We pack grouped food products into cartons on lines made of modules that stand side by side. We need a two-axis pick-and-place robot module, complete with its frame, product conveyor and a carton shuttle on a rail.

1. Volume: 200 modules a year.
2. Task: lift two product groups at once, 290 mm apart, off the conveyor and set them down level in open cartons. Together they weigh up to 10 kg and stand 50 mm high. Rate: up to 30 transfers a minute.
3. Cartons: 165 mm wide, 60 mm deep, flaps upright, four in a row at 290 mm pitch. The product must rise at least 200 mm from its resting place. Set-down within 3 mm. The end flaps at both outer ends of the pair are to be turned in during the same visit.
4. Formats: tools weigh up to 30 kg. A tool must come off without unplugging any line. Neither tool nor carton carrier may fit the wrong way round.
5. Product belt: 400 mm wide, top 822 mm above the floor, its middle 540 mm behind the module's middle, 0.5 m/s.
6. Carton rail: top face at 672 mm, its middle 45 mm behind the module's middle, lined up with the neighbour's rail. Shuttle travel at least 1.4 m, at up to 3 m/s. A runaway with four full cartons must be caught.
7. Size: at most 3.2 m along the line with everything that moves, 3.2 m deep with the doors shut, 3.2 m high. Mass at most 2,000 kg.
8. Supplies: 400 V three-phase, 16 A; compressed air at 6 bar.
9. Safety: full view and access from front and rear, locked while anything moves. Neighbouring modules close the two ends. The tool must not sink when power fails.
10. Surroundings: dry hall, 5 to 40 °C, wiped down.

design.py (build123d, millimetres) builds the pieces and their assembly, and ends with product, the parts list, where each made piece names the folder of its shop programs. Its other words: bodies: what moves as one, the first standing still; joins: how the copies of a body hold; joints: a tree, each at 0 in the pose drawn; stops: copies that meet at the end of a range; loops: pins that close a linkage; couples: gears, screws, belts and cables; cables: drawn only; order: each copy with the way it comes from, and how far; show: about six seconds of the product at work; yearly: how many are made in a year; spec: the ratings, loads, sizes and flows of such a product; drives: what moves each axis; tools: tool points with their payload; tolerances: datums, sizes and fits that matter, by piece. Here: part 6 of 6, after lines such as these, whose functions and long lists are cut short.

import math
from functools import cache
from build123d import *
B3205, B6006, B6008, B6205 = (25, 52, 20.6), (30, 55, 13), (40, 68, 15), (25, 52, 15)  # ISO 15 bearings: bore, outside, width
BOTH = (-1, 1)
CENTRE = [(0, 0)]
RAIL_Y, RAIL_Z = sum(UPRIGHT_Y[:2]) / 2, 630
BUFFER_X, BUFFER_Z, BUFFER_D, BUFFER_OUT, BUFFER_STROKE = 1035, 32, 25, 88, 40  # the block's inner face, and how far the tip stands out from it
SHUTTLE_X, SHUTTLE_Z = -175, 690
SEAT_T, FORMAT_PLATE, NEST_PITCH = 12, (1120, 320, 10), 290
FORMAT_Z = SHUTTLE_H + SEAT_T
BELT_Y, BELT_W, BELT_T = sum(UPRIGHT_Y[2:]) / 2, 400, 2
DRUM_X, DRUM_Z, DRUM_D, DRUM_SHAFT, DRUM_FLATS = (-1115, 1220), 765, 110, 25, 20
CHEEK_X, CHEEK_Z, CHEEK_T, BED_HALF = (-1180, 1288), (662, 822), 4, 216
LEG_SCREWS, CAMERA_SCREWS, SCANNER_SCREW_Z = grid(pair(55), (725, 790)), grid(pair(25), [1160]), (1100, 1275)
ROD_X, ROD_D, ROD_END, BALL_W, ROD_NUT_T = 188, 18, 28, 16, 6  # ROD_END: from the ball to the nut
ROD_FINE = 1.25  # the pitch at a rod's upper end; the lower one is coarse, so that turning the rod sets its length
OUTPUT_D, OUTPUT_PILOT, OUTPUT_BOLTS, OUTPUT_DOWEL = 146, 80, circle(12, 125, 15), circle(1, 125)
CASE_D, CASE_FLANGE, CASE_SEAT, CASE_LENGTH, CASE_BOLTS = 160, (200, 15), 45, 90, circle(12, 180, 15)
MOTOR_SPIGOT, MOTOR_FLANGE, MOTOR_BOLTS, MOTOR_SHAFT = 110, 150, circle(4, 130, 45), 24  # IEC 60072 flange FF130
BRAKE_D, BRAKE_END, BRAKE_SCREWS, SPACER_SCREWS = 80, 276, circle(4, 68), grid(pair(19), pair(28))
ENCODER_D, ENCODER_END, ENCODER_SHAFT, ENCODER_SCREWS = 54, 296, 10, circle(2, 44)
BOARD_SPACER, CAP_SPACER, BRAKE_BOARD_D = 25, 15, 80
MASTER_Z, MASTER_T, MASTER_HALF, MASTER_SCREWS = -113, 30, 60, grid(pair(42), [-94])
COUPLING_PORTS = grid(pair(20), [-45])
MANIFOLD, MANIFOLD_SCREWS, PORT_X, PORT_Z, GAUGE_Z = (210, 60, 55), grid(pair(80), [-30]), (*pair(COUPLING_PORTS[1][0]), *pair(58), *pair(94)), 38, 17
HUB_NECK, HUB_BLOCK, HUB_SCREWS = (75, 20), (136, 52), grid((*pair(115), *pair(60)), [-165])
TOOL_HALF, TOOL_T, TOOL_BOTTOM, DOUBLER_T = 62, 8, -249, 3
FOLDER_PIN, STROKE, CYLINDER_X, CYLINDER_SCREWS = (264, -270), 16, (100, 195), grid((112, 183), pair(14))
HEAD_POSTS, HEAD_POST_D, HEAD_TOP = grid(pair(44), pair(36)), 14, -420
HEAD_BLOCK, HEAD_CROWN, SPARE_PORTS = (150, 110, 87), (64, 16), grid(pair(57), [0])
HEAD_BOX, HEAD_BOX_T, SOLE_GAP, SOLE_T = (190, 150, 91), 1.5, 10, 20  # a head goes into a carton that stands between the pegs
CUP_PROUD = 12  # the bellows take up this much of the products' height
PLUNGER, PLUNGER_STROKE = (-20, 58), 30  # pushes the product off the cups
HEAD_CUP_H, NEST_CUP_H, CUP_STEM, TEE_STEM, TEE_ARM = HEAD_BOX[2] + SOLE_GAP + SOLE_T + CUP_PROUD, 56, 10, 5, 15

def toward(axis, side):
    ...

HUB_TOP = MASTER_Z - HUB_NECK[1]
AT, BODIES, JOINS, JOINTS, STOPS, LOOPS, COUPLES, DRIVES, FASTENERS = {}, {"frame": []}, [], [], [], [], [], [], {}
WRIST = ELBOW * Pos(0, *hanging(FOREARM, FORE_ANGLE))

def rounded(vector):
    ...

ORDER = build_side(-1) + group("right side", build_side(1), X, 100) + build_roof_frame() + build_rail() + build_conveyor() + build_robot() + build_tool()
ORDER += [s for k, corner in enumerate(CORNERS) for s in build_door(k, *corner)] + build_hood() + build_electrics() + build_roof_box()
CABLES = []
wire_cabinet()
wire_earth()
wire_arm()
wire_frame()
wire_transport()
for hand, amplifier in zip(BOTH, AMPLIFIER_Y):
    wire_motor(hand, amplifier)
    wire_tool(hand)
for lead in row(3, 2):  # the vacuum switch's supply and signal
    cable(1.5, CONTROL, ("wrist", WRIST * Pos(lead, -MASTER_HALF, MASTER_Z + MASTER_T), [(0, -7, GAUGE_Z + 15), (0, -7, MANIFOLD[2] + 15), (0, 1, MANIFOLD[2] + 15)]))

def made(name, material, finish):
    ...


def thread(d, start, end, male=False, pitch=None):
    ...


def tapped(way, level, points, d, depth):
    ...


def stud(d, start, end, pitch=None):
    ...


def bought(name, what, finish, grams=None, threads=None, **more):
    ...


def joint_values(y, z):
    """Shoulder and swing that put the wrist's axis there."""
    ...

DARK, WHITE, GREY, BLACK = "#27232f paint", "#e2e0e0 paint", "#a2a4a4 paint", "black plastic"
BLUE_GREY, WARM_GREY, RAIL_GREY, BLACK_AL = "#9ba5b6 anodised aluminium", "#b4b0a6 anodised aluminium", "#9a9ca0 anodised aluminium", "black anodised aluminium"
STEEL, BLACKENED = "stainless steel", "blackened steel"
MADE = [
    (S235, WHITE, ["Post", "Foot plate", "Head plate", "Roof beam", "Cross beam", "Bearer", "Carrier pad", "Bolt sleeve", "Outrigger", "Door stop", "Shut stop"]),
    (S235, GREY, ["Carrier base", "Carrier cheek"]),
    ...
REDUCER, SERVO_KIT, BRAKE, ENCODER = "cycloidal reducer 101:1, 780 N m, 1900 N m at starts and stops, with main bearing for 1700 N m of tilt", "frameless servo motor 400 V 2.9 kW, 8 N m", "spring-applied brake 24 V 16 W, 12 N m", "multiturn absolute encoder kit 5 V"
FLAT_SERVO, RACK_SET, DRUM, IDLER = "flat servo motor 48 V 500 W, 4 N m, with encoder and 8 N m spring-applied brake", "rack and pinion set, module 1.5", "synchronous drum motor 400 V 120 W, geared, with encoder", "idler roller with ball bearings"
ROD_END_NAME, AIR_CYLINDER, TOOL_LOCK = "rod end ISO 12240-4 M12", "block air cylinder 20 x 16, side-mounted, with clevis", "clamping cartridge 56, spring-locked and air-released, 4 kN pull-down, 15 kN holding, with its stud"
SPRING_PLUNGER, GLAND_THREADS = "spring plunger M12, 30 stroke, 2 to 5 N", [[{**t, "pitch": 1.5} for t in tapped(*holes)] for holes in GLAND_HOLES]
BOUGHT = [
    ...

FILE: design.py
    bought("Shuttle controller", "vehicle drive controller 48 V 15 A, 40 A peak, with 2 F capacitor store, brake chopper, STO and safety radio", "aluminium", 1600),
    bought("Vacuum pump", "diaphragm vacuum pump 24 V 30 W with inlet filter and vent valve", BLACK, 1200),
    bought("Pickup", "inductive power pickup 48 V 750 W", BLACK, 900),  # fed across a 4 mm gap by the conductor loop
    bought("Shuttle lamp", "LED strip lamp 24 V 1 W, self-adhesive", "#20e030 plastic", 6),
    bought("Rail buffer", "hydraulic shock absorber M25 x 1.5, 40 stroke, 300 J", BLACKENED, 380, stud(BUFFER_D, -70, BUFFER_OUT - 10 - BUFFER_STROKE, 1.5)),
    bought("Buffer nut", "locknut M25 x 1.5, 8 high", BLACKENED, 20, [thread(BUFFER_D, (0, 0, 0), (0, 0, 8), pitch=1.5)]),
    bought("Stop ring", "polyurethane spring ring 40 x 72 x 56", "#b07820 rubber", 190),
    bought("Crank stop ring", "polyurethane spring ring 40 x 72 x 40", "#b07820 rubber", 135),
    bought("Elbow buffer", "cellular polyurethane buffer ring 32 x 120 x 60", "#b07820 rubber", 340),
    bought("Nest cup", "bellows suction cup 33 on M10 stem, with a flow valve that shuts while it is uncovered", "black rubber", 30, stud(10, 0, -CUP_STEM - TEE_STEM)),
    bought("Cup tee", "push-in tee, female M10, for 6 mm tube", BLACK, 8, tapped("-z", 0, CENTRE, 10, TEE_STEM)),
    bought("Cup elbow", "push-in elbow, female M10, for 6 mm tube", BLACK, 6, tapped("-z", 0, CENTRE, 10, TEE_STEM)),
    bought("Head cup", "silicone bellows suction cup 75 on M10 stem", "white rubber", 130, stud(10, 0, -CUP_STEM)),
    bought("Plunger body", SPRING_PLUNGER, STEEL, 60, stud(12, 0, -SOLE_T)),
    bought("Plunger pin", SPRING_PLUNGER, STEEL, 13),
    bought("Drum motor shaft", DRUM, STEEL, 8000),
    bought("Drum motor shell", DRUM, STEEL, 5000),
    bought("Idler shaft", IDLER, STEEL, 1700, [t for s in BOTH for t in tapped(toward("z", s), s * BED_HALF, CENTRE, 10, 22)]),
    bought("Idler shell", IDLER, STEEL, 4000),
    bought("Belt", "polyurethane conveyor belt 400 x 2", "white rubber", 4400, flexible=True),
    bought("Thumb screw", "knurled thumb screw DIN 464 M4 x 10", STEEL, 8, stud(4, 0, -10)),
    bought("Line camera", "line scan camera 24 V 30 W with light bar, encoder input and image processor", BLACK_AL, 4500, [t for s in BOTH for t in tapped(toward("y", s), s * (BED_HALF + CHEEK_T), CAMERA_SCREWS, 6, 16)]),
    bought("Reducer case", REDUCER, "#404448 steel", 7500, tapped("+z", CASE_LENGTH, MOTOR_BOLTS, 8, 18)),
    bought("Reducer output", REDUCER, "steel", 3800, tapped("-z", 0, OUTPUT_BOLTS, 10, 21)),
    bought("Reducer input", REDUCER, "steel", 220),
    bought("Clocking pin", "hardened diamond locating pin, head 10 x 11, shank 8 p6 x 12", "steel"),
    bought("Stator", SERVO_KIT, "copper", 3000),
    bought("Rotor", SERVO_KIT, "steel", 1400),
    bought("Brake", BRAKE, "zinc steel", 900, tapped("+z", BRAKE_END, SPACER_SCREWS + ENCODER_SCREWS, 3, 8)),
    bought("Brake hub", BRAKE, "steel", 120),
    bought("Encoder", ENCODER, BLACK, 60),
    bought("Encoder disc", ENCODER, "aluminium", 20),
    bought("Key", "parallel key DIN 6885 A 8 x 7 x 25", "steel"),
    bought("Wave washer", "wave spring washer for a 52 mm bearing, 3 high when free", BLACKENED, 4),  # drawn as fitted
    bought("Shaft seal", "radial shaft seal 25 x 40 x 7", "black rubber", 8, material="rubber FKM"),
    bought("Flange O-ring", "ORING 112x2", "black rubber", material="rubber NBR"),
    bought("Port O-ring", "ORING 10x2", "black rubber", material="rubber NBR"),
    bought("Board spacer", "hexagon spacer M3 x 25, male and female", "brass", None, stud(3, 0, -6) + tapped("+z", BOARD_SPACER, CENTRE, 3, 8)),
    bought("Cap spacer", "hexagon spacer M3 x 15, male and female", "brass", None, stud(3, 0, -6) + tapped("+z", CAP_SPACER, CENTRE, 3, 8)),
    bought("Motor socket", "angled keyed flange socket M17, 630 V 20 A", "zinc steel", 50),
    bought("Tail washer", "large washer ISO 7093 M4", STEEL),

    *[bought(f"{which} ring {number}", what, "steel") for which in ("Inner", "Outer") for number, what in ((3205, "double-row angular contact ball bearing 3205-2RS"), (6205, "BEARING 6205"), (6006, "ball bearing 6006-2RS"), (6008, "ball bearing 6008-2RS"))],
    bought("Elbow locknut", "locknut KM8, M40 x 1.5", BLACKENED, None, [thread(B6008[0], (0, 0, 0), (0, 0, 9), pitch=1.5)]),
    bought("Wrist locknut", "locknut KM6, M30 x 1.5", BLACKENED, None, [thread(B6006[0], (0, 0, 0), (0, 0, 7), pitch=1.5)]),
    bought("Rod end", ROD_END_NAME, BLACKENED, 70, stud(12, -22, -ROD_END - ROD_NUT_T - 20)),
    bought("Rod ball", ROD_END_NAME, "steel", 20),
    bought("Rod nut", "ISO4035 M12", BLACKENED),
    bought("Fine rod end", f"{ROD_END_NAME} x {ROD_FINE}", BLACKENED, 70, stud(12, -22, -ROD_END - ROD_NUT_T - 20, ROD_FINE)),
    bought("Fine rod ball", f"{ROD_END_NAME} x {ROD_FINE}", "steel", 20),
    bought("Fine rod nut", f"ISO4035 M12x{ROD_FINE}", BLACKENED),
    bought("Rod screw", "ISO7380 M8x16", BLACKENED),
    *[bought(f"Fitting {tube}", f"push-in fitting M10 with sealing ring, for {tube} mm tube", BLACK, 8, stud(10, 0, -8)) for tube in (4, 6, 8, 12)],
    bought("Elbow fitting", "push-in swivel elbow M10 with sealing ring, for 8 mm tube", BLACK, 14, stud(10, 0, -8)),
    bought("Blanking plug", "blanking plug M10 with sealing ring", BLACK, 8, stud(10, 0, -8)),
    bought("Set screw", "ISO4026 M8x16", BLACKENED),
    bought("Port plug", "ISO4026 M10x10", STEEL),
    bought("Silencer", "exhaust silencer on M10 elbow", "#50545a plastic", 15, stud(10, 0, -8)),
    bought("Vacuum gauge", "vacuum switch with display 24 V, M10", "#d4d4e4 plastic", 25, stud(10, 0, -8)),
    bought("Valve terminal", "valve terminal 24 V 8 W with bus node, 7 valves", BLACK, 650),
    bought("Tool lock", TOOL_LOCK, "steel", 480),  # the pair pulls with 8 kN; a brake stop pries with 5 kN
    bought("Pull stud", TOOL_LOCK, "steel", 60, stud(12, 0, -20)),
    bought("Guide pin", "hardened locating pin 16 with long taper nose, round", "steel"),
    bought("Diamond pin", "hardened locating pin 16 with long taper nose, diamond", "steel"),
    bought("Guide bush", "hardened bush DIN 179 A 16 x 26 x 16", "steel"),
    bought("Air coupling", "tool changer air module, 7 ways with face seals and push-in ports, robot side", WARM_GREY, 420),
    bought("Tool air coupling", "tool changer air module, 7 ways with push-in ports, tool side", WARM_GREY, 300),
    bought("Folder bush", "flanged sintered bronze bush ISO 2795 16 x 20 x 12", "bronze"),
    bought("Cylinder", AIR_CYLINDER, "#70747c anodised aluminium", 300, tapped("+z", TOOL_BOTTOM, CYLINDER_SCREWS, 5, 11)),
    bought("Piston rod", AIR_CYLINDER, BLACKENED, 160),  # rod and screwed-on wide clevis as one piece
]
FOLDERS = lambda stroke: {"left piston": stroke, "right piston": stroke}
TOOL_REACH, PRODUCT_H = HEAD_BLOCK[2] + HEAD_CUP_H - HEAD_TOP, 50
PLUNGERS = lambda stroke: {"left plunger": stroke, "right plunger": stroke}
TRAVERSE_Z = 1760  # heights of the wrist's axis
PICK_Z = DRUM_Z + DRUM_D / 2 + BELT_T + PRODUCT_H + TOOL_REACH
PLACE_Z = SHUTTLE_Z + FORMAT_Z + FORMAT_PLATE[2] + NEST_CUP_H + PRODUCT_H + TOOL_REACH

product = {
    "name": "Two-axis pick-and-place robot module",  # its two open ends join the next modules of the line, which close the guard
    "yearly": 200,
    "pieces": {**{k: v for material, finish, names in MADE for name in names for k, v in made(name, material, finish).items()}, **{k: v for part in BOUGHT for k, v in part.items()}, **FASTENERS},
    "bodies": BODIES,
    "joins": JOINS,
    "joints": JOINTS,
    "stops": STOPS,
    "loops": LOOPS,
    "couples": COUPLES,
    "drives": DRIVES,
    "tools": [{"on": "Tool hub-1", "at": rounded((WRIST * Pos(0, 0, -TOOL_REACH)).position), "payload_kg": 10}],  # product, on top of the 27 kg tool that is drawn
    # 400 V, three phases and earth, 16 A: the line's main switch > supply socket > breaker > contactor > both servo amplifiers (2.5 mm2), rail supply and conveyor box (1.5 mm2)
    # Protective earth (2.5 mm2, green and yellow): supply socket > mounting plate > roof box, and drive carrier with the frame; motor sockets > motor shields; conveyor box > side beam
    # 24 V, 10 A: breaker > power supply, with the buffer in parallel > fuse block > controller, safety relay and fan (1.5 mm2). Each control cable has a channel of its own, by way of the controller's terminals: amplifiers 4 A, valve terminal, ejector and conveyor box 2 A, panel 1 A
    # 48 V, 15 A: rail supply > conductor loop in its carrier > pickup > shuttle controller > shuttle servo (12 A) with its encoder and brake, and at 24 V pump and lamp. The controller's store gives the 36 A peak, and takes the braking energy
    # 6 bar: from the plant to the top of the ejector > valve terminal > tool locks, and through the air coupling folder cylinders and blow-off; vacuum: ejector > manifold > coupling > heads > vacuum switch
    # Shoulder and swing motors (5.5 A, 14 A peak): each its amplifier, by the orange cable (1.5 mm2) and the phase leads under the cap. Its chopper and braking resistor take what the arm gives back as it sinks and stops
    # Their brakes (24 V 0.7 A): the amplifier's safe brake output, which switches and tests both poles; their encoders (5 V): its encoder input; both by the violet cable and the brake board
    # Stop button and four door switches: safety relay. All drives first brake under power, the shuttle by safety radio; at rest the brakes close, and after 0.5 s the relay drops the contactor and safe torque off, and unlocks the doors
    # When the mains fail, the buffer keeps the 24 V up while the amplifiers stop the arm, hold it and close its brakes
    # Without 24 V or radio, the brakes of arm and shuttle fall in by their springs, the arm's within 30 ms
    # Push buttons and green lamp: panel board > controller. Vacuum switch: valve terminal > bus cable through the arm > controller
    # Drum motor (0.4 A), its encoder and the line camera: conveyor box. The encoder clocks the camera, and the belt is indexed by it until the products that the camera has found lie under the heads
    # Fixed runs are tied to adhesive mounts every 300 mm, and at the hose post and guides; ties and mounts are left out
    "cables": CABLES,
    "tolerances": {"together": [["Carrier base", "Carrier cheek"], ["Coupling plate", "Wrist cheek"], ["Coupling plate", "Left wrist cheek"]]},
    "order": ORDER,
    "show": [
        {"move": {**joint_values(BELT_Y, TRAVERSE_Z), **FOLDERS(STROKE), "shuttle": -600, "drum motor": 360}, "seconds": 1.2},
        {"move": {**joint_values(BELT_Y, PICK_Z), **PLUNGERS(PLUNGER_STROKE - CUP_PROUD)}, "seconds": 0.6},
        {"move": {**joint_values(BELT_Y, TRAVERSE_Z), "shuttle": -5}, "seconds": 0.8},
        {"move": {**joint_values(RAIL_Y, TRAVERSE_Z), "drum motor": 720}, "seconds": 0.8},
        {"move": {**joint_values(RAIL_Y, PLACE_Z)}, "seconds": 0.6},
        {"move": FOLDERS(0), "seconds": 0.4},
        {"move": {"shoulder": 0, "swing": 0, **PLUNGERS(0)}, "seconds": 0.6},
        {"move": {"shuttle": 575}, "seconds": 0.8},
        {"move": {"shuttle": 0}, "seconds": 0.8},
    ],
    "spec": {
        "grams": 1_500_000,
        "volts": 400,
        "flows": [
            {"of": "air", "bar": 1, "in": rounded((WRIST * Pos(inlet, 6, MASTER_Z + MASTER_T + PORT_Z)).position), "out": rounded((WRIST * Pos(*port, HUB_TOP - HUB_BLOCK[1] + 3)).position), "bore": 5}
            for inlet, port in zip(PORT_X, COUPLING_PORTS)
        ],
    },
}
